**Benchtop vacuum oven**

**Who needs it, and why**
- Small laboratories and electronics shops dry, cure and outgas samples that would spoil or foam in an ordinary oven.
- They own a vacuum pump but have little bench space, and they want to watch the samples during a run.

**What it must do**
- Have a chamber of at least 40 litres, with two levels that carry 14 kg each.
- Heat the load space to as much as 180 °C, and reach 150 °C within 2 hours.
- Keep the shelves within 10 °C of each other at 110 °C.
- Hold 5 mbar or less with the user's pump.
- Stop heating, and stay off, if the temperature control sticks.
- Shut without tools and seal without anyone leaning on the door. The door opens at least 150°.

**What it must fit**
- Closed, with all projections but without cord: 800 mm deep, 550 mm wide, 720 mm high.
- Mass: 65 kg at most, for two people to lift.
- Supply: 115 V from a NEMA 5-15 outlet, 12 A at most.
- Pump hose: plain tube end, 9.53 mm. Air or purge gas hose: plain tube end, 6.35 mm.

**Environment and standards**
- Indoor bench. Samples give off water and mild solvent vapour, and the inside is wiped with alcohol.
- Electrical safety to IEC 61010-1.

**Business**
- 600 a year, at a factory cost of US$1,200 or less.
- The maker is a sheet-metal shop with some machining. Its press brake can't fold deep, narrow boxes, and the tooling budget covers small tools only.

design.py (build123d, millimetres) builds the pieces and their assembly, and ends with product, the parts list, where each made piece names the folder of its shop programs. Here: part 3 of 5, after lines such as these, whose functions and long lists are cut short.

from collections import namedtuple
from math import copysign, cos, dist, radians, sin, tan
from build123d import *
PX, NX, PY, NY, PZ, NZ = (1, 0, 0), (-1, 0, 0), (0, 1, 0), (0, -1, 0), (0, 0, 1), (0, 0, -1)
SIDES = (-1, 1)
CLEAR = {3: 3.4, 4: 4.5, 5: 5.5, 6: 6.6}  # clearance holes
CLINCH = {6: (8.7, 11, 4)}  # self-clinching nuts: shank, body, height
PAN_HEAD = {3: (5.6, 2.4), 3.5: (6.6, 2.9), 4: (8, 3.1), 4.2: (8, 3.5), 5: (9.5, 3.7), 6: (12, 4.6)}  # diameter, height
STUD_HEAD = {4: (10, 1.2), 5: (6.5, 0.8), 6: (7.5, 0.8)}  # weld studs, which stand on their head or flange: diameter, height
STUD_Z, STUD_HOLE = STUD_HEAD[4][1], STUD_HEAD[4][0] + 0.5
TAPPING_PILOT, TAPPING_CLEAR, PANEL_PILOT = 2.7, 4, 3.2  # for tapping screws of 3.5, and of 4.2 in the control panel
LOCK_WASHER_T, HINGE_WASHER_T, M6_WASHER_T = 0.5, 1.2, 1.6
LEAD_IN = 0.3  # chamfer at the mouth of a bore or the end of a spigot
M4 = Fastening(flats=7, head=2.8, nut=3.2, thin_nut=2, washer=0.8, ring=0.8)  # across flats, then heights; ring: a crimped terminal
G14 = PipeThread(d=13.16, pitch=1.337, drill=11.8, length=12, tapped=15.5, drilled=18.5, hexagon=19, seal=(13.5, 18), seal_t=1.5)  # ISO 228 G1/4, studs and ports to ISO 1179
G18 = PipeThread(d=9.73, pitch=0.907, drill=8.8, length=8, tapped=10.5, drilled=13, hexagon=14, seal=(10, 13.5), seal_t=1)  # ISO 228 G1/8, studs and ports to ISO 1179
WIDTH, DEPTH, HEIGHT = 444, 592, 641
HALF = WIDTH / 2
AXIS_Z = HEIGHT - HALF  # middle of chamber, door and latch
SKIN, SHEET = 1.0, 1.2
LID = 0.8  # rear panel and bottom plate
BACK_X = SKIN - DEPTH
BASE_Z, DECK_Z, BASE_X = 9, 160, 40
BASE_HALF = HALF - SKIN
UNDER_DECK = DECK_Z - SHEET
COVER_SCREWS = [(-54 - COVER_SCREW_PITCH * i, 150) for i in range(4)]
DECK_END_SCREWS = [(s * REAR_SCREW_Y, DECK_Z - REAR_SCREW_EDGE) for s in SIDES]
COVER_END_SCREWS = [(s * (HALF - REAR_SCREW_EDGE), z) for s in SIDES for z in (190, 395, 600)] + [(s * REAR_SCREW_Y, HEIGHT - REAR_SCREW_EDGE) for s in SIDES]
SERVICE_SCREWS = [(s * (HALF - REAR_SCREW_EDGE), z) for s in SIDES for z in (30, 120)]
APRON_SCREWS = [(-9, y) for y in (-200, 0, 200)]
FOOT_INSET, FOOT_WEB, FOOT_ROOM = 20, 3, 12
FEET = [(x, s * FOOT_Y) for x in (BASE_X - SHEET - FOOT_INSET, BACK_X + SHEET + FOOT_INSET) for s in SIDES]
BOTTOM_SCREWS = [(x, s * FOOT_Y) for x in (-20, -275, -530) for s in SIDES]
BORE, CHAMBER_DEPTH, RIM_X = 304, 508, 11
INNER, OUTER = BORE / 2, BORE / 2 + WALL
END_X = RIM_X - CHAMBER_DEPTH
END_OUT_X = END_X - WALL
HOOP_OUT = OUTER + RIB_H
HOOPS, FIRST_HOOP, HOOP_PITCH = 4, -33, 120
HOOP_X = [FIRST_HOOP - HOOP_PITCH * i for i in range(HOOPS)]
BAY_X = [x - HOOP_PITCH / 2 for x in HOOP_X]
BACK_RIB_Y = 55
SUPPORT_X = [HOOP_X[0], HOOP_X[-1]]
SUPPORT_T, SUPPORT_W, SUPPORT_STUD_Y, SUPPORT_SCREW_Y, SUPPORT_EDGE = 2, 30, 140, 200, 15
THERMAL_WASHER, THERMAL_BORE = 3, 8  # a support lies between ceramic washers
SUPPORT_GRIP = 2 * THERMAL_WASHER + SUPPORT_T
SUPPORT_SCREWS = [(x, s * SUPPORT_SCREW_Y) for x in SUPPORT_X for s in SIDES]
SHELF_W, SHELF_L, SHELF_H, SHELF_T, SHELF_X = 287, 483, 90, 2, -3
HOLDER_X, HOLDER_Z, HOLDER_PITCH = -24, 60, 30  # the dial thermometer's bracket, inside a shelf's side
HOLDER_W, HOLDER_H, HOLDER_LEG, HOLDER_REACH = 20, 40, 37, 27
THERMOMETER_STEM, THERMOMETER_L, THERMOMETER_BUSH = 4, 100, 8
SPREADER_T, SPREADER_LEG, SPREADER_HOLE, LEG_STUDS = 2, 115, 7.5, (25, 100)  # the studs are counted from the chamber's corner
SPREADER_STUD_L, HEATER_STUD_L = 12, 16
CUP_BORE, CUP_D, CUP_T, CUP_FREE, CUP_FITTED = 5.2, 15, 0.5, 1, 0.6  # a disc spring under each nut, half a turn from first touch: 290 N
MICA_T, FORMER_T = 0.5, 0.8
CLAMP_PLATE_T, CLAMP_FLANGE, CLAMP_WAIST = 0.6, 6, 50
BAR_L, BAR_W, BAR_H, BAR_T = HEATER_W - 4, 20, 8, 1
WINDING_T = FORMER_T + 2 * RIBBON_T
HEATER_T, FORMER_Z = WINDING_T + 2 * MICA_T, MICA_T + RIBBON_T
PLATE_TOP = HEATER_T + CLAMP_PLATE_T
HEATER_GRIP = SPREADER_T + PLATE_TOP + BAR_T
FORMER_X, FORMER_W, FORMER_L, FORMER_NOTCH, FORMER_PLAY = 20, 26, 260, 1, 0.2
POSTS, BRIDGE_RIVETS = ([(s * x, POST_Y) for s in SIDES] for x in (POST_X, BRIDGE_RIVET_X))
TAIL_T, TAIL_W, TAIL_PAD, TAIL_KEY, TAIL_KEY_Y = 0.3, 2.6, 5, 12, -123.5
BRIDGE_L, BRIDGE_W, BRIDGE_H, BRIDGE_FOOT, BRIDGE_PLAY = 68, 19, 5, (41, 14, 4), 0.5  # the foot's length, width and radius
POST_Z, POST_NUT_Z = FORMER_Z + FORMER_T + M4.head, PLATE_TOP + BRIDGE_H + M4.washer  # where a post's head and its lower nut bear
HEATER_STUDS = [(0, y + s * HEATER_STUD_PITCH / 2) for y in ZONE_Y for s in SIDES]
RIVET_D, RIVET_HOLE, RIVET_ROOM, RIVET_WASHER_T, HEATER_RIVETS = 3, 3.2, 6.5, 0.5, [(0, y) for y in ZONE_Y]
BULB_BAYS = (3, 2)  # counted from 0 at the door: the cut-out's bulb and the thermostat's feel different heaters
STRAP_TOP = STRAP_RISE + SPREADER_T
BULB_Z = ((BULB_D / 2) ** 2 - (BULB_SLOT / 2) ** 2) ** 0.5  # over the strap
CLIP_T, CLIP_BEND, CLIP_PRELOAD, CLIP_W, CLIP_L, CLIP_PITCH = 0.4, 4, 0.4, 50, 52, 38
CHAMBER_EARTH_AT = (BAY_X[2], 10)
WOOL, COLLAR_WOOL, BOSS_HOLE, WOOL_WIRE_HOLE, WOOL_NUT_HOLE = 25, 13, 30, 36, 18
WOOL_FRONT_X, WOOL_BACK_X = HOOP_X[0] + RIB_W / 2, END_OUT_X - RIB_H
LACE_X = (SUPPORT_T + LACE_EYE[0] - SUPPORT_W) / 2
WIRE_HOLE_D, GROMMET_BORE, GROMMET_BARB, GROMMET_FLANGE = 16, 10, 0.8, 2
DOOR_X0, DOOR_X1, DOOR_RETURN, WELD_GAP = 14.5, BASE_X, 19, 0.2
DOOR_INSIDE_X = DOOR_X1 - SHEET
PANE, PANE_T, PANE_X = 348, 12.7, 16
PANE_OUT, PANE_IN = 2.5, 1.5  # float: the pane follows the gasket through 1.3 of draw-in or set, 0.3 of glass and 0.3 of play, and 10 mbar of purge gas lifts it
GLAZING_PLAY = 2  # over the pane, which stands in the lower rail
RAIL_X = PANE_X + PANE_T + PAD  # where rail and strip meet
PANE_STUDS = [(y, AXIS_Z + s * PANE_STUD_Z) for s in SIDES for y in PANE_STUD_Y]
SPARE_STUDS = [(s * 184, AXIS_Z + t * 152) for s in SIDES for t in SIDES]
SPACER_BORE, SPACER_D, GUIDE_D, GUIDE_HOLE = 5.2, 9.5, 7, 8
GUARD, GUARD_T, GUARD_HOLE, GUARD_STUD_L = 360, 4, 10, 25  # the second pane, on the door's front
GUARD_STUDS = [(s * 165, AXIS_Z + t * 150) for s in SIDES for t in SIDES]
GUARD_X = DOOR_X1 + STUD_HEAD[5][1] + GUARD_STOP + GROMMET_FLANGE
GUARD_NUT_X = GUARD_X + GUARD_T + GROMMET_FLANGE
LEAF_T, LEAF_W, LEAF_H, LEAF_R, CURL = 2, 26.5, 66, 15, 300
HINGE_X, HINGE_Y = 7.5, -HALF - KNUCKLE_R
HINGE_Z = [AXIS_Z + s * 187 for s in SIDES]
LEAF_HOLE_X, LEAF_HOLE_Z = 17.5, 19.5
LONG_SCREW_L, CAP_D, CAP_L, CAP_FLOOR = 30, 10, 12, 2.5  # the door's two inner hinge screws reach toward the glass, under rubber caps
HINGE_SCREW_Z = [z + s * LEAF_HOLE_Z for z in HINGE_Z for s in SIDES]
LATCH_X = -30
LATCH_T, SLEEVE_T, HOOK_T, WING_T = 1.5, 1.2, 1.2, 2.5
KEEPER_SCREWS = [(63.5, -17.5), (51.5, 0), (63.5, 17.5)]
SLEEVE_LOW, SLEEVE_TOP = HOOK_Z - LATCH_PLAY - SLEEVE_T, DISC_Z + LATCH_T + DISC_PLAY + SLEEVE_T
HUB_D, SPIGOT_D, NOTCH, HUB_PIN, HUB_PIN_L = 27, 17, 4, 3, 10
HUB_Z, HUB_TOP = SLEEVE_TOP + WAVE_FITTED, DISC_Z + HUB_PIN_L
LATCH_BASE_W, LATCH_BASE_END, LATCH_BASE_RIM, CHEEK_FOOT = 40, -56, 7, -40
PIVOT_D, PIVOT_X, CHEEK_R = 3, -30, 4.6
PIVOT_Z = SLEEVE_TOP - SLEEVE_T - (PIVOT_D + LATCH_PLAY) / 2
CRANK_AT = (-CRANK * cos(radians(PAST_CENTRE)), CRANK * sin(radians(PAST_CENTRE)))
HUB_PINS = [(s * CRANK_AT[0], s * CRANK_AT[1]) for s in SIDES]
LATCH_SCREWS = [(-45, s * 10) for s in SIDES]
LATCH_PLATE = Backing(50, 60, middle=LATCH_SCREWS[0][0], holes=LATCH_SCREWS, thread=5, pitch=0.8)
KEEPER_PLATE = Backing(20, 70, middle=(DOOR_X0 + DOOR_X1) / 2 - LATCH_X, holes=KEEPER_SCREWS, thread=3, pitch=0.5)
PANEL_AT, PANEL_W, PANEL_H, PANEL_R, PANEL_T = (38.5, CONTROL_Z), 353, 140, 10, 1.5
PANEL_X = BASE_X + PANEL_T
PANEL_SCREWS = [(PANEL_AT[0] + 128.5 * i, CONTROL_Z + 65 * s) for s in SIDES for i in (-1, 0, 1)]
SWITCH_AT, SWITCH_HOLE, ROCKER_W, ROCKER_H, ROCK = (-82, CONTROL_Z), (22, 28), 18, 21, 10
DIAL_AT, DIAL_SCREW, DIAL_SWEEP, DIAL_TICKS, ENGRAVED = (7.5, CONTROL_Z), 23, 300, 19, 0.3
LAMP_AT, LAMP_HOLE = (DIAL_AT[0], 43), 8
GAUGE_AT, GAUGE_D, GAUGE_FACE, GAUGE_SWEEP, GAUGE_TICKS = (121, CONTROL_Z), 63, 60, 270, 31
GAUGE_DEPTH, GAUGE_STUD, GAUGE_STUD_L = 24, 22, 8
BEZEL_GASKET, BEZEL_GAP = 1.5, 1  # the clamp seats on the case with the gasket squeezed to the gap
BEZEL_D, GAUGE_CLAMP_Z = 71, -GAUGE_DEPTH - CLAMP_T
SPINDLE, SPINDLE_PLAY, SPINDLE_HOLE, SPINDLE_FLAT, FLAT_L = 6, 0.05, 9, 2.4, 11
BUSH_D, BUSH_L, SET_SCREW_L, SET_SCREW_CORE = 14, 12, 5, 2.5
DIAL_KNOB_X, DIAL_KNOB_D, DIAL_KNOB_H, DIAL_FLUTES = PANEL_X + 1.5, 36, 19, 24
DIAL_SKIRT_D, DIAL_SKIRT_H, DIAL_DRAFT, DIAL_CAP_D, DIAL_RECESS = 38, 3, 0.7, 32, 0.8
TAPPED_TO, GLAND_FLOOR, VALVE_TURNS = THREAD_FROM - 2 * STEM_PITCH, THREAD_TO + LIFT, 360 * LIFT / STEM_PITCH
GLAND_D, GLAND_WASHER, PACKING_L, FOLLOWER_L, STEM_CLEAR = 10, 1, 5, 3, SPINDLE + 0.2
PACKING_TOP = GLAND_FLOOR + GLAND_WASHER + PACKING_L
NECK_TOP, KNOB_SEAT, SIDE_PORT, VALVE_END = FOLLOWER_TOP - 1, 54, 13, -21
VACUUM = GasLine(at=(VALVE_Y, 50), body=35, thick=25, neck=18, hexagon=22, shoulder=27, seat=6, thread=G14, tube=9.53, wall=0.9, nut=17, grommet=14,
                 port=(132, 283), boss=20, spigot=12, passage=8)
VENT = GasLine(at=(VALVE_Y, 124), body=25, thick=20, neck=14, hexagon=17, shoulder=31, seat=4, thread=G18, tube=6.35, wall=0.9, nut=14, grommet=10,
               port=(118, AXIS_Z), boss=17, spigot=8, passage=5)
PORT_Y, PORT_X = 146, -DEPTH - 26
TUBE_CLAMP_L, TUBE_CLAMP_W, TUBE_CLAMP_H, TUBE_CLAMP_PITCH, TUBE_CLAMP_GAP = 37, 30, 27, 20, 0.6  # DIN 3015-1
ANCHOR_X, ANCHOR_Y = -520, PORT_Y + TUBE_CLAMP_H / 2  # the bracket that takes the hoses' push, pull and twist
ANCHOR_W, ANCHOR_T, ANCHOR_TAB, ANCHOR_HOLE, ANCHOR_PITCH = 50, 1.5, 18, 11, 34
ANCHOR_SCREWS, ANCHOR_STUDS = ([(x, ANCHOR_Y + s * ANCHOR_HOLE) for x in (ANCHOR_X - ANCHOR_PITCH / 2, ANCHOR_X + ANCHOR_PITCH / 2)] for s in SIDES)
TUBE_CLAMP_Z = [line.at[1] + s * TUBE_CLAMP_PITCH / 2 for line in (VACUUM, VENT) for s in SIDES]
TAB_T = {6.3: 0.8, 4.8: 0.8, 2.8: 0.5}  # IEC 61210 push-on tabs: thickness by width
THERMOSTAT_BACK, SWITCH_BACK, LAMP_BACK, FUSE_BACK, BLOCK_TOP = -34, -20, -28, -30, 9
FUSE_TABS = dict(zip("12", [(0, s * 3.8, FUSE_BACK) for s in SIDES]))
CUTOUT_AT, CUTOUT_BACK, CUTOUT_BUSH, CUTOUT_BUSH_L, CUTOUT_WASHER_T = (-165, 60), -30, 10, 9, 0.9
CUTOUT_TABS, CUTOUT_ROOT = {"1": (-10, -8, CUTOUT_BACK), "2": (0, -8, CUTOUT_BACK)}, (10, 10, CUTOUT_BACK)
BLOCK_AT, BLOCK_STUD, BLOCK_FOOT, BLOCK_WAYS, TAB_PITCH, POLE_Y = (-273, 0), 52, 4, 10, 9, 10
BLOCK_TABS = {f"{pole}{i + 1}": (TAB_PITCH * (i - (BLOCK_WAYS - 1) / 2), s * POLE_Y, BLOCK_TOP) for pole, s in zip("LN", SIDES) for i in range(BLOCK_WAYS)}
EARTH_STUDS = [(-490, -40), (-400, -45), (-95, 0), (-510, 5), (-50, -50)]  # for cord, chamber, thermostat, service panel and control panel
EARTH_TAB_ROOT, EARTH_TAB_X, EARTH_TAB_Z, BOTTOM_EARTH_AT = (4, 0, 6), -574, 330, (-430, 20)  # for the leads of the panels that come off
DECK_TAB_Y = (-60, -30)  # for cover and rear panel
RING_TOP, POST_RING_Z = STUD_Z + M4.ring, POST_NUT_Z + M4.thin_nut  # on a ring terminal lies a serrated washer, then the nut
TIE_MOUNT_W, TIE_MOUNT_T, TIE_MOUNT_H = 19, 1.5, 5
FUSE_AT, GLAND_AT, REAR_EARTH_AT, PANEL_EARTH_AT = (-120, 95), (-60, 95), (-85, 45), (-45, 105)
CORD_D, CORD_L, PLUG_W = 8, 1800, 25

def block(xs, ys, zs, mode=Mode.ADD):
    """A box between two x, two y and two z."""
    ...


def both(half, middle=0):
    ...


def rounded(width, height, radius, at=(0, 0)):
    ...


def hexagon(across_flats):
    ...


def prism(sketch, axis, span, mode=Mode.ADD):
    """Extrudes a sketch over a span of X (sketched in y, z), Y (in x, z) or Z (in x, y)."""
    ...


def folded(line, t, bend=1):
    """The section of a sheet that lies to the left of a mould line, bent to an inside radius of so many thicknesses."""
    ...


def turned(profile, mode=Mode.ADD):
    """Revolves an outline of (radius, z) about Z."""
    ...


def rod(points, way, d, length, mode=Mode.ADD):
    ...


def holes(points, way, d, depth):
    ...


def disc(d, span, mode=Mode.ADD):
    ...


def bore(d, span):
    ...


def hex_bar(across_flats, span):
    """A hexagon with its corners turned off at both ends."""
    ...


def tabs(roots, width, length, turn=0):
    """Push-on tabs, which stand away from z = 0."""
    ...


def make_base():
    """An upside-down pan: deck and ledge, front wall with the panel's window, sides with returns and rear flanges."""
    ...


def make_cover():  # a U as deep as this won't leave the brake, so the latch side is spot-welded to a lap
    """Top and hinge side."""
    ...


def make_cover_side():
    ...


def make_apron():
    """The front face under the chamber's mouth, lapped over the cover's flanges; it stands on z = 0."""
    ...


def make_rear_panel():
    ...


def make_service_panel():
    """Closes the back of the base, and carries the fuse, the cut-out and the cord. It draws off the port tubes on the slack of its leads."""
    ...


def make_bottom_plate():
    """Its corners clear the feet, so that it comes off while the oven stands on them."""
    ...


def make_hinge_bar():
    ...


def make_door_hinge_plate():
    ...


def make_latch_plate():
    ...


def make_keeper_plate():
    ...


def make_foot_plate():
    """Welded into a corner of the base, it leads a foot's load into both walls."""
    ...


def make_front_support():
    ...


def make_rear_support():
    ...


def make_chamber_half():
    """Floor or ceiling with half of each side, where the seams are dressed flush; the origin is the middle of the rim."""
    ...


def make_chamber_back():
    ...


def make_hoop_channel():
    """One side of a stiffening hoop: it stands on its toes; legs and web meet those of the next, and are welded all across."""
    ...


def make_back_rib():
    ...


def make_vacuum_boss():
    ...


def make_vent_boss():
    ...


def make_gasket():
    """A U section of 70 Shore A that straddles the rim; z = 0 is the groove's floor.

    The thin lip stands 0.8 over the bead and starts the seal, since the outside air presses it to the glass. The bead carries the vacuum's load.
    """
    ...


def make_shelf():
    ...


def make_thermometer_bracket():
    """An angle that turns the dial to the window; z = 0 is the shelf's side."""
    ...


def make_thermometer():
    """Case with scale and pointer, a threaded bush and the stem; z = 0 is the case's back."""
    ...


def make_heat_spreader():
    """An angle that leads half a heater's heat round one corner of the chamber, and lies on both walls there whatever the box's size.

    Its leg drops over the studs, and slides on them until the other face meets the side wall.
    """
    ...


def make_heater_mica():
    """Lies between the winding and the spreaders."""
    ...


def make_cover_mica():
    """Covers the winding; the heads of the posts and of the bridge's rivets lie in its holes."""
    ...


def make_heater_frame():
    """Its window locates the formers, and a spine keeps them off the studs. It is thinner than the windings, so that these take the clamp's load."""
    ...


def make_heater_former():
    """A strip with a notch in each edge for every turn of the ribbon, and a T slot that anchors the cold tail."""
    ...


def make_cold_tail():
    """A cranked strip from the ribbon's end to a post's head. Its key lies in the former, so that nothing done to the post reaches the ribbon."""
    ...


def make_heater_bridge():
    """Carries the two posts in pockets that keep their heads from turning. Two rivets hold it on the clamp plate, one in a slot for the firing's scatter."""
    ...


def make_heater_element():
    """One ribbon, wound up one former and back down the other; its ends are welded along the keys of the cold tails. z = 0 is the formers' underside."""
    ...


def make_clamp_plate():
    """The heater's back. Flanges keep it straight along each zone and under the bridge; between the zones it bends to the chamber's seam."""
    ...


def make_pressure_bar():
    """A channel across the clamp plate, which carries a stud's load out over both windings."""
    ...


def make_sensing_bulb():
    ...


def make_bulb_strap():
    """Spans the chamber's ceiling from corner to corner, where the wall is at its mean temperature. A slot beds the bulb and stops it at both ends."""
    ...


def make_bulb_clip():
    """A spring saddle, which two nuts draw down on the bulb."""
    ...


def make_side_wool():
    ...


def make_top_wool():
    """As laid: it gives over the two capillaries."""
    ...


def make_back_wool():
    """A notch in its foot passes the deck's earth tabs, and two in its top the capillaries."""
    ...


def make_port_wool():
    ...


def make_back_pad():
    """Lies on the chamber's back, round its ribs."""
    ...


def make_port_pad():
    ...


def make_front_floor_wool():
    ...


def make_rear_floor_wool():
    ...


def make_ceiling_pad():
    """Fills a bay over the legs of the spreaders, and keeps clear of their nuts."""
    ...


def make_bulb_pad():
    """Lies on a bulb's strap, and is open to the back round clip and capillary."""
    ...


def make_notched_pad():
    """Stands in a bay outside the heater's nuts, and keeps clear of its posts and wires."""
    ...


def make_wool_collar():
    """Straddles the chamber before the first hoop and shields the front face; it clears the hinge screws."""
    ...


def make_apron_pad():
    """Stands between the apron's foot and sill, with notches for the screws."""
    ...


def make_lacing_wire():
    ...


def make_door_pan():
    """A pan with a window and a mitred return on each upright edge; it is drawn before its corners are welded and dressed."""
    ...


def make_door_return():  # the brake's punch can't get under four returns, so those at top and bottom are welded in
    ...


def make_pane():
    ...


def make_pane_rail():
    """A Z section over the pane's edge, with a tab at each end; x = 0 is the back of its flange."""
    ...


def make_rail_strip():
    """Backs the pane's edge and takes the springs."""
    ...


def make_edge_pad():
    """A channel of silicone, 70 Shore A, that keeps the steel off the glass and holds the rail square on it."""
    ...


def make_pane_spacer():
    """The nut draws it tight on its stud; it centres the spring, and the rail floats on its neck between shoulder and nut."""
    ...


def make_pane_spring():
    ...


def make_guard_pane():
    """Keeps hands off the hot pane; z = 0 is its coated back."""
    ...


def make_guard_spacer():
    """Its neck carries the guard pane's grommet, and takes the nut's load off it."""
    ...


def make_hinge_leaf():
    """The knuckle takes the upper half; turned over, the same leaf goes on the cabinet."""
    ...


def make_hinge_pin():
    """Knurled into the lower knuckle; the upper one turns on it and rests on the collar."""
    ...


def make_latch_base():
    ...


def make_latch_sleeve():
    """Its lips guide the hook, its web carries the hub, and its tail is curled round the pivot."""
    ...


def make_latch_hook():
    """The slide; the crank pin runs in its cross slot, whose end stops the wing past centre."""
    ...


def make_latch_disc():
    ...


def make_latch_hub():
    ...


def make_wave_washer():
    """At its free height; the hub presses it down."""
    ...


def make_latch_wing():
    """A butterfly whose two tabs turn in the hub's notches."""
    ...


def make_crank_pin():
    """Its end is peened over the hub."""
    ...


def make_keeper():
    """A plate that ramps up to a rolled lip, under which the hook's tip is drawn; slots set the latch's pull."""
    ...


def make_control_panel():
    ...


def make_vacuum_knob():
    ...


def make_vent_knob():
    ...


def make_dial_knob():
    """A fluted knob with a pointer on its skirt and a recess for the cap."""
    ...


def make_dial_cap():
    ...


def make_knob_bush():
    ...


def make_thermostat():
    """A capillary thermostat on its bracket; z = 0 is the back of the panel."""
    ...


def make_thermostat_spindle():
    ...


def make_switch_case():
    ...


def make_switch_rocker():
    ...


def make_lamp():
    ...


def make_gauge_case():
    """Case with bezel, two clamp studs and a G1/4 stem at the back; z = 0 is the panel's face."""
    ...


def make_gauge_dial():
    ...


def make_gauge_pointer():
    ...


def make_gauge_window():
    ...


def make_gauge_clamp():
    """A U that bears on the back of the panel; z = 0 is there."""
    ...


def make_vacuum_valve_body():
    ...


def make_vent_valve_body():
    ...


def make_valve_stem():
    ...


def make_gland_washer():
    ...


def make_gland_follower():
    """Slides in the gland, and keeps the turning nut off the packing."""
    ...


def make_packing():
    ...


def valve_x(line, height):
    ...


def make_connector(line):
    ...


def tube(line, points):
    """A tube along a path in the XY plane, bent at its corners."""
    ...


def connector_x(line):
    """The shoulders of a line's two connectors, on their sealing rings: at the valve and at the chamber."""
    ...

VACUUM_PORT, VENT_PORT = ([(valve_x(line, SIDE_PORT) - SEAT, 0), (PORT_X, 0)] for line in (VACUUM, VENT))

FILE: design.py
def make_vent_port():  # a plain 1/4 inch tube end for air or purge gas
    return tube(VENT, VENT_PORT)


def make_port_bracket():
    """A Z between deck and bottom plate, edge on to the hoses; it carries the clamps of both port tubes."""
    top, back = UNDER_DECK - STUD_Z - ANCHOR_T, ANCHOR_Y + ANCHOR_T
    with BuildPart() as part:
        prism(folded([(ANCHOR_Y - ANCHOR_TAB, BASE_Z), (back, BASE_Z), (back, top), (ANCHOR_Y + ANCHOR_TAB, top)], ANCHOR_T), "X", both(ANCHOR_W / 2, ANCHOR_X))
        holes([(*at, BASE_Z) for at in ANCHOR_SCREWS], PZ, TAPPING_PILOT, ANCHOR_T)
        holes([(*at, top) for at in ANCHOR_STUDS], PZ, CLEAR[4], ANCHOR_T)
        holes([(ANCHOR_X, ANCHOR_Y, z) for z in TUBE_CLAMP_Z], PY, CLINCH[6][0], ANCHOR_T)
    return part.part


def make_tube_clamp(line):
    """One half; the tube lies along x, and z = 0 is its axis."""
    with BuildPart() as part:
        prism(rounded(TUBE_CLAMP_W, TUBE_CLAMP_L, 3), "Z", (TUBE_CLAMP_GAP / 2, TUBE_CLAMP_H / 2))
        holes([(-TUBE_CLAMP_W / 2, 0, 0)], PX, line.tube, TUBE_CLAMP_W)
        holes([(0, y) for y in both(TUBE_CLAMP_PITCH / 2)], PZ, CLEAR[6], TUBE_CLAMP_H)
    return part.part


# Mains parts

def make_terminal_block():
    """Two poles, each a bar with a row of tabs, either side of a barrier."""
    with BuildPart() as part:
        prism(rounded(2 * BLOCK_STUD + 12, 36, 3), "Z", (0, BLOCK_FOOT))
        block(both(BLOCK_STUD - 6), both(18), (BLOCK_FOOT, BLOCK_TOP))
        block(both(BLOCK_STUD - 6), both(1), (BLOCK_TOP, 22))
        tabs(BLOCK_TABS.values(), 6.3, 8, turn=90)
        holes([(s * BLOCK_STUD, 0, 0) for s in SIDES], PZ, CLEAR[4], BLOCK_FOOT)
        holes([(s * BLOCK_STUD, 0, 0) for s in SIDES], PZ, STUD_HOLE, STUD_Z)
    return part.part


def make_cutout():
    """A capillary limiter on a threaded bush, with its reset button outside; z = 0 is the inside of the service panel."""
    with BuildPart() as part:
        prism(rounded(36, 40, 3), "Z", (CUTOUT_BACK, 0))
        disc(CUTOUT_BUSH, (0, CUTOUT_BUSH_L))
        disc(4, (CUTOUT_BUSH_L, CUTOUT_BUSH_L + 3))
        tabs(CUTOUT_TABS.values(), 6.3, 8, turn=90)
    return part.part


def make_fuse_holder():
    with BuildPart() as part:
        turned([(0, FUSE_BACK), (5, FUSE_BACK), (5, -12), (6, -12), (6, 0), (8, 0), (8, 3), (6, 3), (6, 9, 1), (0, 9)])
        block(both(4), both(0.6), (7.5, 9), Mode.SUBTRACT)
        tabs(FUSE_TABS.values(), 4.8, 8)
    return part.part


def make_earth_tab():
    """A weld foot with a push-on tab that lies along the sheet, toward +x."""
    (root, _, z), t = EARTH_TAB_ROOT, TAB_T[6.3]
    with BuildPart() as part:
        disc(STUD_HEAD[4][0], (0, STUD_Z))
        prism(folded([(0, 0), (0, z - t / 2), (root + 8, z - t / 2)], t), "Y", both(6.3 / 2))
    return part.part


def make_tie_mount():
    with BuildPart() as part:
        prism(rounded(TIE_MOUNT_W, TIE_MOUNT_W, 2), "Z", (0, TIE_MOUNT_T))
        block(both(4), both(4), (TIE_MOUNT_T, TIE_MOUNT_H))
        block(both(2), both(4), (TIE_MOUNT_T, TIE_MOUNT_H - TIE_MOUNT_T), Mode.SUBTRACT)
    return part.part


def make_gland():
    with BuildPart() as part:
        turned([(0, -8), (8, -8), (8, 0), (7.6, 0), (7.6, 5.5), (10.6, 5.5), (10.6, 19), (7.6, 25), (0, 25)])
        prism(hexagon(19), "Z", (0, 3.5))
        bore(CORD_D, (-8, 25))
    return part.part


def make_plug():  # NEMA 5-15P
    with BuildPart() as part:
        prism(rounded(PLUG_W, PLUG_W, 6), "Y", (18, 45))
        rod([(0, 0, 0)], PY, 13, 18)
        for s in SIDES:
            block(both(0.75, s * 6.35), (45, 61), both(3.17, -4))
        rod([(0, 45, 7.9)], PY, 4.75, 21)
    return part.part


# Standard parts

def make_ring(inside, outside, length):
    with BuildPart() as part:
        disc(outside, (0, length))
        bore(inside, (0, length))
    return part.part


def make_nut(thread, across_flats, height):
    with BuildPart() as part:
        add(hex_bar(across_flats, (0, height)))
        bore(thread, (0, height))
    return part.part


def make_flange_nut():
    with BuildPart() as part:
        add(hex_bar(8, (0, 4.7)))
        turned([(0, 0), (5.9, 0), (5.9, 1), (3.7, 1.8), (3.7, 4.7), (3.2, 6.2), (0, 6.2)])
        bore(5, (0, 6.2))
    return part.part


def make_disc_spring():
    """At its free height; its nut presses it down."""
    with BuildPart() as part:
        turned([(CUP_BORE / 2, CUP_FREE - CUP_T), (CUP_D / 2, 0), (CUP_D / 2, CUP_T), (CUP_BORE / 2, CUP_FREE)])
    return part.part


def make_clinch_stud(d, length):
    with BuildPart() as part:
        turned([(0, 0), (d / 2, 0), (d / 2, length - 0.5), (d / 2 - 0.5, length), (0, length)])
    return part.part


def make_clinch_nut(thread):
    shank, body, height = CLINCH[thread]
    with BuildPart() as part:
        disc(shank, (-0.9, 0))
        disc(body, (0, height))
        bore(thread, (-0.9, height))
    return part.part


def make_pan_screw(d, length, pointed=False):
    head, height = PAN_HEAD[d]
    tip, taper = (0.1 * d, 0.8 * d) if pointed else (0.38 * d, 0.12 * d)
    with BuildPart() as part:
        turned([(0, -length), (tip, -length), (d / 2, taper - length), (d / 2, 0), (head / 2, 0), (head / 2, height, 0.55 * height), (0, height)])
        for a, b in ((0.26, 0.06), (0.06, 0.26)):
            block(both(a * head), both(b * head), (0.45 * height, height), Mode.SUBTRACT)
    return part.part


def make_hex_screw(length):
    with BuildPart() as part:
        add(hex_bar(M4.flats, (0, M4.head)))
        turned([(0, -length), (1.5, -length), (2, 0.5 - length), (2, 0), (0, 0)])
    return part.part


def make_set_screw():
    with BuildPart() as part:
        turned([(0, -SET_SCREW_L), (1.15, -SET_SCREW_L), (1.5, 0.35 - SET_SCREW_L), (1.5, 0), (0, 0)])
        prism(hexagon(1.5), "Z", (-2, 0), Mode.SUBTRACT)
    return part.part


def make_stud(d, length):
    head, height = STUD_HEAD[d]
    with BuildPart() as part:
        turned([(0, 0), (head / 2, 0), (head / 2, height), (d / 2, height), (d / 2, length - 0.5), (d / 2 - 0.5, length), (0, length)])
    return part.part


def make_grooved_pin():
    with BuildPart() as part:
        turned([(0, -HUB_PIN_L), (HUB_PIN / 2, -HUB_PIN_L), (HUB_PIN / 2, 0), (2.6, 0), (2.6, 1.5, 1.4), (0, 1.5)])
    return part.part


def make_pivot_rivet():
    r, grip, head, high = PIVOT_D / 2, LATCH_BASE_W, 2.6, 1.8
    with BuildPart() as part:
        turned([(0, -grip - high), (head, -grip - high, 1.7), (head, -grip), (r, -grip), (r, 0), (head, 0), (head, high, 1.7), (0, high)])
    return part.part


def make_tubular_rivet(grip):
    """As set, with a rim at each end."""
    r, hole, rim, high = RIVET_D / 2, RIVET_D / 2 - 0.3, 2.75, 0.5
    with BuildPart() as part:
        turned([(hole, -grip - high), (rim, -grip - high), (rim, -grip), (r, -grip), (r, 0), (rim, 0), (rim, high), (hole, high)])
    return part.part

def make_screw_cap():
    """z = 0 is the screw's tip."""
    with BuildPart() as part:
        turned([(0, 0), (2.4, 0), (2.4, CAP_FLOOR - CAP_L), (CAP_D / 2, CAP_FLOOR - CAP_L), (CAP_D / 2, CAP_FLOOR, 4), (0, CAP_FLOOR)])
    return part.part


def make_foot():
    with BuildPart() as part:
        turned([(2.2, 0), (10, 0), (8.5, BASE_Z, 1), (4.5, BASE_Z), (4.5, FOOT_WEB), (2.2, FOOT_WEB)])
    return part.part


def make_grommet(inside, hole, sheet):
    """A push-in grommet: its tapered nose snaps behind the sheet, and its flange lies before it."""
    r, nose, top = hole / 2, -GROMMET_FLANGE, sheet + GROMMET_FLANGE
    with BuildPart() as part:
        turned([(inside / 2, nose), (r - LEAD_IN, nose), (r + GROMMET_BARB, 0), (r, 0), (r, sheet), (r + GROMMET_FLANGE, sheet), (r + GROMMET_FLANGE, top, 1), (inside / 2, top)])
    return part.part


# Places

def facing(point, way, x_dir=None):
    return Location(Plane(point, x_dir=x_dir, z_dir=way))


def on_panel(at, x=PANEL_X):
    return facing((x, *at), PX, PY)


def on_back(at, x=-DEPTH):
    return facing((x, *at), NX, NY)


def on_valve(line, height=0):
    return on_panel(line.at, valve_x(line, height))


def connectors(line):
    return [on_back(at, x) for at, x in zip((line.at, line.port), connector_x(line))]


def tube_plane(at, toward):
    """For a tube that runs along x through one (y, z) and bends toward another."""
    return facing((0, *at), Vector(PX).cross(Vector(0, toward[0] - at[0], toward[1] - at[1])), PX)


def spot(place, x=0, y=0, z=0):
    return [round(v, 3) for v in (place * Pos(x, y, z)).position]


def heading(place, x, y, z):
    return [round(b - a, 3) for a, b in zip(spot(place), spot(place, x, y, z))]


def copies(piece, last, first=1):
    return [f"{piece}-{i}" for i in range(first, last + 1)]


def put(what, way=None, travel=30):
    return {"put": [what] if isinstance(what, str) else what, **({"from": way, "travel": travel} if way else {})}


def screw_thread(male, d, pitch, start, end):
    start, end = ([0, 0, p] if isinstance(p, (int, float)) else p for p in (start, end))
    return {"male": male, "d": d, "pitch": pitch, "from": start, "to": end}


def made(material, finish, *pieces, **more):
    return {piece: {"folder": piece.lower().replace(" ", "_"), "material": material, "finish": finish, **more} for piece in pieces}


def bought(name, material, finish, grams, **more):
    return {"bought": name, "material": material, "finish": finish, "grams": grams, **more}


LINES = {"Vacuum": VACUUM, "Vent": VENT}
MIDDLE = Pos(0, 0, AXIS_Z)
LATCH = facing((LATCH_X, HALF, AXIS_Z), PY, PX)
HINGES = [Pos(HINGE_X, HINGE_Y, z) for z in HINGE_Z]
HINGE_SCREWS = [facing((HINGE_X + s * LEAF_HOLE_X, -HALF - LEAF_T, z), NY) for s in SIDES for z in HINGE_SCREW_Z]
CAPPED_SCREWS = HINGE_SCREWS[5:7]
DOOR_HALVES = [MIDDLE * Rot(turn, 0, 0) for turn in (180, 0)]
BAYS = [facing((x, s * OUTER, AXIS_Z), (0, s, 0), (-s, 0, 0)) for s in SIDES for x in BAY_X]
SPREADERS = [place * Rot(0, 0, turn) for turn in (0, 180) for place in BAYS]  # the upper ones, then the lower
HEATERS = [place * Pos(0, 0, SPREADER_T) for place in BAYS]
STRAPPED = [(bay + HOOPS * side, LEG_STUDS[0]) for bay in BULB_BAYS for side in range(2)]  # the spreaders and studs that also take a strap's foot
SPREADER_STUDS = [(place * facing((0, OUTER, -stud), PY), SPREADER_T * (1 + ((i, stud) in STRAPPED))) for i, place in enumerate(SPREADERS) for stud in LEG_STUDS]  # each with its grip
STRAP_STUDS = [n for n, (_, grip) in enumerate(SPREADER_STUDS, 1) if grip > SPREADER_T]
PLATE_STUDS = [place * Pos(at) for place in BAYS for at in HEATER_STUDS]
STRAPS = [Pos(BAY_X[bay], 0, AXIS_Z + OUTER + SPREADER_T) for bay in BULB_BAYS]
CLIP_STUDS = [place * Pos(x, 0, STRAP_TOP) for place in STRAPS for x in both(CLIP_PITCH / 2)]
BULBS = [place * facing((0, 0, STRAP_TOP + BULB_Z), (0, s, 0)) for place, s in zip(STRAPS, SIDES)]
HOLDER = facing((SHELF_X + HOLDER_X, SHELF_W / 2 - SHELF_T, AXIS_Z - INNER + SHELF_H + HOLDER_Z), NY, PX)
TUBE_CLAMPS = {name: [facing((ANCHOR_X, PORT_Y, line.at[1]), way, PX) for way in (PY, NY)] for name, line in LINES.items()}
SUPPORT_STUDS = [facing((x, s * SUPPORT_STUD_Y, AXIS_Z - HOOP_OUT), NZ) for x in SUPPORT_X for s in SIDES]
BLOCK, CUTOUT = facing((*BLOCK_AT, UNDER_DECK), NZ, PY), on_back(CUTOUT_AT, BACK_X)
EARTHS = [facing((*CHAMBER_EARTH_AT, AXIS_Z - OUTER), NZ, NX), *[facing((*at, UNDER_DECK), NZ, NX) for at in EARTH_STUDS],
          on_panel(REAR_EARTH_AT, BACK_X), on_back(PANEL_EARTH_AT, BASE_X)]
EARTH_TABS = [  # in pairs, on the deck and on a panel that comes off
    ("Base-1", facing((*BOTTOM_EARTH_AT, UNDER_DECK), NZ, PX)), ("Bottom plate-1", facing((*BOTTOM_EARTH_AT, BASE_Z), PZ, PX)),
    ("Base-1", facing((EARTH_TAB_X, DECK_TAB_Y[0], DECK_Z), PZ, NY)), ("Cover-1", facing((EARTH_TAB_X, -BASE_HALF, EARTH_TAB_Z), PY, NZ)),
    ("Base-1", facing((EARTH_TAB_X, DECK_TAB_Y[1], DECK_Z), PZ, PY)), ("Rear panel-1", facing((BACK_X, DECK_TAB_Y[1], EARTH_TAB_Z), PX, PY)),
]
HEATER_POSTS = [heater * Pos(at) for heater in HEATERS for at in POSTS]
M4_STUDS = [*[(BLOCK * Pos(s * BLOCK_STUD, 0), BLOCK_FOOT) for s in SIDES], *[(facing((*at, UNDER_DECK), NZ), STUD_Z + ANCHOR_T) for at in ANCHOR_STUDS]]  # each with the height of its nut
KNOBS = [on_valve(VACUUM, KNOB_SEAT), on_valve(VENT, KNOB_SEAT), on_panel(DIAL_AT, DIAL_KNOB_X)]
GAUGE, SWITCH, THERMOSTAT = on_panel(GAUGE_AT), on_panel(SWITCH_AT), on_panel(DIAL_AT, BASE_X)

if __name__ == "__main__":
    tapping_screw, panel_screw = (make_pan_screw(d, 9.5, pointed=True) for d in (3.5, 4.2))
    spare_stud, m4_stud = (make_stud(4, STUD_Z + length) for length in (8, 10))
    m4_nut, m4_thin_nut, m4_washer = make_nut(4, M4.flats, M4.nut), make_nut(4, M4.flats, M4.thin_nut), make_ring(4.3, 9, M4.washer)
    foot, foot_screw, foot_plate = make_foot(), make_pan_screw(4, 10), make_foot_plate()
    support_screw, clamp_screw, clinch_nut, m3_nut = make_pan_screw(6, 10), make_pan_screw(6, 35), make_clinch_nut(6), make_nut(3, 5.5, 2.4)
    support_stud, support_washer, support_nut = make_stud(6, 20), make_ring(6.4, 12, M6_WASHER_T), make_nut(6, 10, 6)
    chamber_half, hoop_channel, back_rib, shelf = make_chamber_half(), make_hoop_channel(), make_back_rib(), make_shelf()
    spreader, spreader_stud, flange_nut, thermal_washer = make_heat_spreader(), make_stud(5, SPREADER_STUD_L), make_flange_nut(), make_ring(THERMAL_BORE, 16, THERMAL_WASHER)
    mica, heater_frame, former, bridge, element = make_heater_mica(), make_heater_frame(), make_heater_former(), make_heater_bridge(), make_heater_element()
    post, clamp_plate, lock_washer, tie_mount = make_hex_screw(12), make_clamp_plate(), make_ring(4.3, 8, LOCK_WASHER_T), make_tie_mount()
    cover_mica, heater_rivet, bridge_rivet = make_cover_mica(), make_tubular_rivet(PLATE_TOP), make_tubular_rivet(CLAMP_PLATE_T + BRIDGE_H + RIVET_WASHER_T)
    cold_tail, rivet_washer, pressure_bar = make_cold_tail(), make_ring(RIVET_HOLE, 7, RIVET_WASHER_T), make_pressure_bar()
    heater_stud, disc_spring, clip_stud = make_stud(5, HEATER_STUD_L), make_disc_spring(), make_clinch_stud(4, 10)
    bulb, bulb_strap, bulb_clip, vacuum_clamp, vent_clamp = make_sensing_bulb(), make_bulb_strap(), make_bulb_clip(), make_tube_clamp(VACUUM), make_tube_clamp(VENT)
    side_wool, ceiling_pad, bulb_pad, notched_pad, lacing_wire = make_side_wool(), make_ceiling_pad(), make_bulb_pad(), make_notched_pad(), make_lacing_wire()
    pane_rail, rail_strip, edge_pad, pane_spring = make_pane_rail(), make_rail_strip(), make_edge_pad(), make_pane_spring()
    pane_stud, pane_spacer, latch_washer = make_stud(5, 20), make_pane_spacer(), make_ring(5.3, 10, LOCK_WASHER_T)
    guard_stud, guard_spacer, guard_grommet = make_stud(5, GUARD_STUD_L), make_guard_spacer(), make_grommet(GUIDE_D, GUARD_HOLE, GUARD_T)
    leaf, hinge_pin, door_hinge_plate, door_return = make_hinge_leaf(), make_hinge_pin(), make_door_hinge_plate(), make_door_return()
    hinge_screw, hinge_washer, latch_screw, m3_screw = make_pan_screw(5, 10), make_ring(5.3, 15, HINGE_WASHER_T), make_pan_screw(5, 8), make_pan_screw(3, 6)
    long_screw, screw_cap = make_pan_screw(5, LONG_SCREW_L), make_screw_cap()
    stem, gland_washer, packing, follower = make_valve_stem(), make_gland_washer(), make_packing(), make_gland_follower()
    knob_bush, set_screw, earth_tab, apron_washer = make_knob_bush(), make_set_screw(), make_earth_tab(), make_ring(3.7, 7, LOCK_WASHER_T)
    vacuum_connector, vent_connector, deck_grommet = make_connector(VACUUM), make_connector(VENT), make_grommet(GROMMET_BORE, WIRE_HOLE_D, SHEET)
    vacuum_seal, vent_seal = (make_ring(*thread.seal, thread.seal_t) for thread in (G14, G18))

    assembly = Compound(children=[
        Location() * make_base(),  # Base-1
        Location() * make_cover(),  # Cover-1
        Location() * make_cover_side(),  # Cover side-1
        Pos(0, 0, DECK_Z) * make_apron(),  # Apron-1
        Pos(BACK_X, 0, 0) * make_rear_panel(),  # Rear panel-1
        Pos(BACK_X, 0, 0) * make_service_panel(),  # Service panel-1
        Pos(0, 0, BASE_Z) * make_bottom_plate(),  # Bottom plate-1
        *[facing((x, s * HALF, z), (0, s, 0)) * tapping_screw for s in SIDES for x, z in COVER_SCREWS],  # Cover screw
        *[facing((x, y, UNDER_DECK), NZ) * apron_washer for x, y in APRON_SCREWS],  # Apron washer
        *[facing((x, y, UNDER_DECK - LOCK_WASHER_T), NZ) * tapping_screw for x, y in APRON_SCREWS],  # Apron screw
        *[on_back(at, BACK_X - t) * tapping_screw for t, places in ((SKIN, SERVICE_SCREWS), (LID, DECK_END_SCREWS + COVER_END_SCREWS)) for at in places],  # Rear screw
        *[facing((x, y, BASE_Z - LID), NZ) * tapping_screw for x, y in BOTTOM_SCREWS + ANCHOR_SCREWS],  # Bottom screw
        *[facing((x, y, BASE_Z), NZ) * foot for x, y in FEET],  # Foot
        *[facing((x, y, BASE_Z - FOOT_WEB), NZ) * foot_screw for x, y in FEET],  # Foot screw
        *[Pos(x, y, BASE_Z + SHEET) * foot_plate for x, y in FEET],  # Foot plate
        Pos(SUPPORT_X[0], 0, DECK_Z) * make_front_support(),  # Front support-1
        Pos(SUPPORT_X[1], 0, DECK_Z) * make_rear_support(),  # Rear support-1
        *[Pos(x, y, DECK_Z + SUPPORT_T) * support_screw for x, y in SUPPORT_SCREWS],  # Support screw
        *[facing((x, y, UNDER_DECK), NZ) * clinch_nut for x, y in SUPPORT_SCREWS],  # Deck nut
        *[place * support_stud for place in SUPPORT_STUDS],  # Support stud
        *[place * Pos(0, 0, z) * thermal_washer for z in (0, THERMAL_WASHER + SUPPORT_T) for place in SUPPORT_STUDS],  # Thermal washer
        *[place * Pos(0, 0, SUPPORT_GRIP) * support_washer for place in SUPPORT_STUDS],  # Support washer
        *[place * Pos(0, 0, SUPPORT_GRIP + M6_WASHER_T) * support_nut for place in SUPPORT_STUDS],  # Support nut

        *[Pos(RIM_X, 0, AXIS_Z) * Rot(turn, 0, 0) * chamber_half for turn in (0, 180)],  # Chamber half
        Pos(END_X, 0, AXIS_Z) * make_chamber_back(),  # Chamber back-1
        *[MIDDLE * Rot(90 * i, 0, 0) * Pos(x, 0, OUTER) * hoop_channel for i in range(4) for x in HOOP_X],  # Hoop channel
        *[on_back((s * BACK_RIB_Y, AXIS_Z), END_OUT_X) * back_rib for s in SIDES],  # Back rib
        on_back(VACUUM.port, END_OUT_X) * make_vacuum_boss(),  # Vacuum boss-1
        on_back(VENT.port, END_OUT_X) * make_vent_boss(),  # Vent boss-1
        on_panel((0, AXIS_Z), RIM_X) * make_gasket(),  # Gasket-1
        *[Pos(SHELF_X, 0, AXIS_Z - INNER + i * SHELF_H) * shelf for i in range(2)],  # Shelf
        HOLDER * make_thermometer_bracket(),  # Thermometer bracket-1
        *[HOLDER * facing((0, y, -SHELF_T), NZ) * m3_screw for y in both(HOLDER_PITCH / 2)],  # Shelf screw
        *[HOLDER * Pos(0, y, SKIN) * m3_nut for y in both(HOLDER_PITCH / 2)],  # Shelf nut
        HOLDER * facing((HOLDER_W / 2 - SKIN, 0, HOLDER_REACH), NX) * make_nut(THERMOMETER_BUSH, 13, 4),  # Thermometer nut-1
        HOLDER * facing((HOLDER_W / 2, 0, HOLDER_REACH), PX, NZ) * make_thermometer(),  # Thermometer-1
        *[place * spreader for place in SPREADERS],  # Heat spreader
        *[place * spreader_stud for place, _ in SPREADER_STUDS],  # Spreader stud
        *[place * Pos(0, 0, grip) * disc_spring for place, grip in SPREADER_STUDS],  # Spreader washer
        *[place * Pos(0, 0, grip + CUP_FITTED) * flange_nut for place, grip in SPREADER_STUDS],  # Spreader nut
        *[place * heater_stud for place in PLATE_STUDS],  # Heater stud
        *[place * Pos(0, 0, HEATER_GRIP - BAR_T) * pressure_bar for place in PLATE_STUDS],  # Pressure bar
        *[place * Pos(0, 0, HEATER_GRIP) * disc_spring for place in PLATE_STUDS],  # Heater washer
        *[place * Pos(0, 0, HEATER_GRIP + CUP_FITTED) * flange_nut for place in PLATE_STUDS],  # Heater nut
        *[place * mica for place in HEATERS],  # Heater mica
        *[place * Pos(0, 0, MICA_T) * heater_frame for place in HEATERS],  # Heater frame
        *[place * Pos(s * FORMER_X, 0, FORMER_Z) * former for place in HEATERS for s in SIDES],  # Heater former
        *[place * Pos(0, 0, FORMER_Z) * element for place in HEATERS],  # Heater element
        *[place * Pos(0, 0, FORMER_Z + FORMER_T - TAIL_T / 2) * Rot(0, turn, 0) * cold_tail for place in HEATERS for turn in (180, 0)],  # Cold tail
        *[place * Pos(0, 0, MICA_T + WINDING_T) * cover_mica for place in HEATERS],  # Cover mica
        *[place * Pos(0, 0, HEATER_T) * clamp_plate for place in HEATERS],  # Clamp plate
        *[place * facing((*at, 0), NZ) * heater_rivet for place in HEATERS for at in HEATER_RIVETS],  # Heater rivet
        *[place * Pos(0, 0, PLATE_TOP) * bridge for place in HEATERS],  # Heater bridge
        *[place * Pos(*at, PLATE_TOP + BRIDGE_H) * rivet_washer for place in HEATERS for at in BRIDGE_RIVETS],  # Rivet washer
        *[place * Pos(*at, PLATE_TOP + BRIDGE_H + RIVET_WASHER_T) * bridge_rivet for place in HEATERS for at in BRIDGE_RIVETS],  # Bridge rivet
        *[place * facing((0, 0, POST_Z), NZ, PX) * post for place in HEATER_POSTS],  # Terminal post
        *[place * Pos(0, 0, POST_NUT_Z - M4.washer) * m4_washer for place in HEATER_POSTS],  # Post washer
        *[place * Pos(0, 0, POST_NUT_Z) * m4_thin_nut for place in HEATER_POSTS],  # Post nut
        *[place * Pos(0, 0, POST_RING_Z + M4.ring) * lock_washer for place in HEATER_POSTS],  # Terminal washer
        *[place * Pos(0, 0, POST_RING_Z + M4.ring + LOCK_WASHER_T) * m4_nut for place in HEATER_POSTS],  # Terminal nut
        *[place * bulb_strap for place in STRAPS],  # Bulb strap
        *[place * Pos(0, 0, STRAP_TOP) * bulb_clip for place in STRAPS],  # Bulb clip
        *[place * Pos(0, 0, -SPREADER_T) * clip_stud for place in CLIP_STUDS],  # Clip stud
        *[place * Pos(0, 0, CLIP_T) * lock_washer for place in CLIP_STUDS],  # Clip washer
        *[place * Pos(0, 0, CLIP_T + LOCK_WASHER_T) * m4_nut for place in CLIP_STUDS],  # Clip nut
        BULBS[0] * bulb,  # Cutout bulb-1
        BULBS[1] * bulb,  # Sensing bulb-1
        CUTOUT * make_cutout(),  # Cutout-1
        on_back(CUTOUT_AT) * make_ring(10.5, 18, CUTOUT_WASHER_T),  # Cutout washer-1
        on_back(CUTOUT_AT, -DEPTH - CUTOUT_WASHER_T) * make_nut(CUTOUT_BUSH, 16, 5),  # Cutout nut-1
        *[place * m4_stud for place, _ in M4_STUDS],  # Weld stud
        *[place * Pos(0, 0, grip) * m4_nut for place, grip in M4_STUDS],  # Stud nut
        Pos(0, 0, DECK_Z) * make_front_floor_wool(),  # Front floor wool-1
        Pos(0, 0, DECK_Z) * make_rear_floor_wool(),  # Rear floor wool-1
        *[Pos(0, s * (HOOP_OUT + WOOL / 2), DECK_Z) * side_wool for s in SIDES],  # Side wool
        Pos(0, 0, AXIS_Z + HOOP_OUT) * make_top_wool(),  # Top wool-1
        Pos(WOOL_BACK_X, 0, AXIS_Z) * make_back_wool(),  # Back wool-1
        Pos(WOOL_BACK_X, 0, AXIS_Z) * make_port_wool(),  # Port wool-1
        *[Pos(x, 0, AXIS_Z + OUTER) * ceiling_pad for bay, x in enumerate(BAY_X) if bay not in BULB_BAYS],  # Ceiling pad
        *[Pos(BAY_X[bay], 0, AXIS_Z + OUTER) * bulb_pad for bay in BULB_BAYS],  # Bulb pad
        *[place * notched_pad for place in BAYS],  # Notched pad
        Pos(END_OUT_X, 0, AXIS_Z) * make_back_pad(),  # Back pad-1
        Pos(END_OUT_X, 0, AXIS_Z) * make_port_pad(),  # Port pad-1
        Pos(WOOL_FRONT_X, 0, AXIS_Z) * make_wool_collar(),  # Wool collar-1
        Pos(WOOL_FRONT_X, 0, DECK_Z + SKIN) * make_apron_pad(),  # Apron pad-1
        *[Pos(x + LACE_X, 0, DECK_Z) * lacing_wire for x in SUPPORT_X],  # Lacing wire

        MIDDLE * make_door_pan(),  # Door pan-1
        *[place * Pos(DOOR_X0, 0, 0) * door_return for place in DOOR_HALVES],  # Door return
        Pos(PANE_X, 0, AXIS_Z - GLAZING_PLAY / 2) * make_pane(),  # Pane-1
        *[place * Pos(RAIL_X, 0, 0) * pane_rail for place in DOOR_HALVES],  # Pane rail
        *[place * Pos(RAIL_X, 0, 0) * rail_strip for place in DOOR_HALVES],  # Rail strip
        *[place * Pos(PANE_X, 0, 0) * edge_pad for place in DOOR_HALVES],  # Edge pad
        *[on_back(at, DOOR_INSIDE_X) * pane_stud for at in PANE_STUDS],  # Pane stud
        *[on_back(at, DOOR_INSIDE_X - STUD_HEAD[5][1]) * pane_spacer for at in PANE_STUDS],  # Pane spacer
        *[on_back(at, DOOR_INSIDE_X) * pane_spring for at in PANE_STUDS],  # Pane spring
        *[on_back(at, RAIL_X - SKIN - PANE_OUT) * flange_nut for at in PANE_STUDS],  # Pane nut
        *[on_back(at, DOOR_INSIDE_X) * spare_stud for at in SPARE_STUDS],  # Spare stud
        *[on_back(at, DOOR_INSIDE_X - STUD_Z) * m4_nut for at in SPARE_STUDS],  # Spare nut
        on_panel((0, AXIS_Z), GUARD_X) * make_guard_pane(),  # Guard pane-1
        *[on_panel(at, DOOR_X1) * guard_stud for at in GUARD_STUDS],  # Guard stud
        *[on_panel(at, DOOR_X1 + STUD_HEAD[5][1]) * guard_spacer for at in GUARD_STUDS],  # Guard spacer
        *[on_panel(at, GUARD_X) * guard_grommet for at in GUARD_STUDS],  # Guard grommet
        *[on_panel(at, GUARD_NUT_X) * hinge_washer for at in GUARD_STUDS],  # Guard washer
        *[on_panel(at, GUARD_NUT_X + HINGE_WASHER_T) * flange_nut for at in GUARD_STUDS],  # Guard nut
        *[place * Rot(0, turn, 0) * leaf for turn in (180, 0) for place in HINGES],  # Hinge leaf
        *[place * hinge_pin for place in HINGES],  # Hinge pin
        *[place * hinge_washer for place in HINGE_SCREWS],  # Hinge washer
        *[place * Pos(0, 0, HINGE_WASHER_T) * hinge_screw for place in HINGE_SCREWS if place not in CAPPED_SCREWS],  # Hinge screw
        *[place * Pos(0, 0, HINGE_WASHER_T) * long_screw for place in CAPPED_SCREWS],  # Long hinge screw
        *[place * facing((0, 0, HINGE_WASHER_T - LONG_SCREW_L), NZ) * screw_cap for place in CAPPED_SCREWS],  # Screw cap
        facing((HINGE_X - LEAF_HOLE_X, SKIN - HALF, AXIS_Z), PY, PX) * make_hinge_bar(),  # Hinge bar-1
        *[facing((HINGE_X + LEAF_HOLE_X, SHEET - HALF, z), PY, PX) * door_hinge_plate for z in HINGE_Z],  # Door hinge plate

        LATCH * Pos(0, 0, -SKIN - LATCH_PLATE.thread) * make_latch_plate(),  # Latch plate-1
        LATCH * make_latch_base(),  # Latch base-1
        *[LATCH * Pos(u, v, LATCH_T) * latch_washer for u, v in LATCH_SCREWS],  # Latch washer
        *[LATCH * Pos(u, v, LATCH_T + LOCK_WASHER_T) * latch_screw for u, v in LATCH_SCREWS],  # Latch screw
        LATCH * facing((PIVOT_X, -LATCH_BASE_W / 2, PIVOT_Z), NY) * make_pivot_rivet(),  # Pivot rivet-1
        LATCH * make_latch_sleeve(),  # Latch sleeve-1
        LATCH * make_latch_hook(),  # Latch hook-1
        LATCH * make_latch_disc(),  # Latch disc-1
        LATCH * make_latch_hub(),  # Latch hub-1
        LATCH * Pos(0, 0, SLEEVE_TOP) * make_wave_washer(),  # Wave washer-1
        LATCH * make_latch_wing(),  # Latch wing-1
        LATCH * Pos(CRANK_AT) * make_crank_pin(),  # Crank pin-1
        LATCH * Pos(*HUB_PINS[0], HUB_TOP) * make_grooved_pin(),  # Grooved pin-1
        LATCH * make_keeper(),  # Keeper-1

        LATCH * Pos(0, 0, -SHEET - KEEPER_PLATE.thread) * make_keeper_plate(),  # Keeper plate-1
        *[LATCH * Pos(u, v, HOOK_T) * m3_screw for u, v in KEEPER_SCREWS],  # Keeper screw

        on_panel((0, 0), BASE_X) * make_control_panel(),  # Control panel-1
        *[on_panel(at) * panel_screw for at in PANEL_SCREWS],  # Panel screw
        SWITCH * make_switch_case(),  # Switch case-1
        SWITCH * Rot(ROCK, 0, 0) * make_switch_rocker(),  # Switch rocker-1
        on_panel(LAMP_AT) * make_lamp(),  # Lamp-1
        THERMOSTAT * make_thermostat(),  # Thermostat-1
        THERMOSTAT * make_thermostat_spindle(),  # Thermostat spindle-1
        *[THERMOSTAT * Pos(s * DIAL_SCREW, 0, PANEL_T) * m3_screw for s in SIDES],  # Thermostat screw
        KNOBS[0] * make_vacuum_knob(),  # Vacuum knob-1
        KNOBS[1] * make_vent_knob(),  # Vent knob-1
        KNOBS[2] * make_dial_knob(),  # Dial knob-1
        KNOBS[2] * Pos(0, 0, DIAL_KNOB_H - DIAL_RECESS) * make_dial_cap(),  # Dial cap-1
        *[place * knob_bush for place in KNOBS],  # Knob bush
        *[place * facing((0, -SPINDLE_FLAT - SET_SCREW_L, BUSH_L / 2), NY) * set_screw for place in KNOBS],  # Set screw
        GAUGE * make_gauge_case(),  # Gauge case-1
        GAUGE * make_gauge_dial(),  # Gauge dial-1
        GAUGE * Rot(0, 0, 90 - GAUGE_SWEEP / 2) * make_gauge_pointer(),  # Gauge pointer-1
        GAUGE * make_gauge_window(),  # Gauge window-1
        GAUGE * make_ring(GAUGE_D, BEZEL_D - 1, BEZEL_GASKET),  # Bezel gasket-1
        on_panel(GAUGE_AT, BASE_X) * make_gauge_clamp(),  # Gauge clamp-1
        *[on_back(GAUGE_AT, BASE_X + GAUGE_CLAMP_Z) * Pos(0, s * GAUGE_STUD) * m4_nut for s in SIDES],  # Gauge nut

        on_valve(VACUUM) * make_vacuum_valve_body(),  # Vacuum valve body-1
        on_valve(VENT) * make_vent_valve_body(),  # Vent valve body-1
        *[on_valve(line) * stem for line in LINES.values()],  # Valve stem
        *[on_valve(line, GLAND_FLOOR) * gland_washer for line in LINES.values()],  # Gland washer
        *[on_valve(line, GLAND_FLOOR + GLAND_WASHER) * packing for line in LINES.values()],  # Packing
        *[on_valve(line, PACKING_TOP) * follower for line in LINES.values()],  # Gland follower
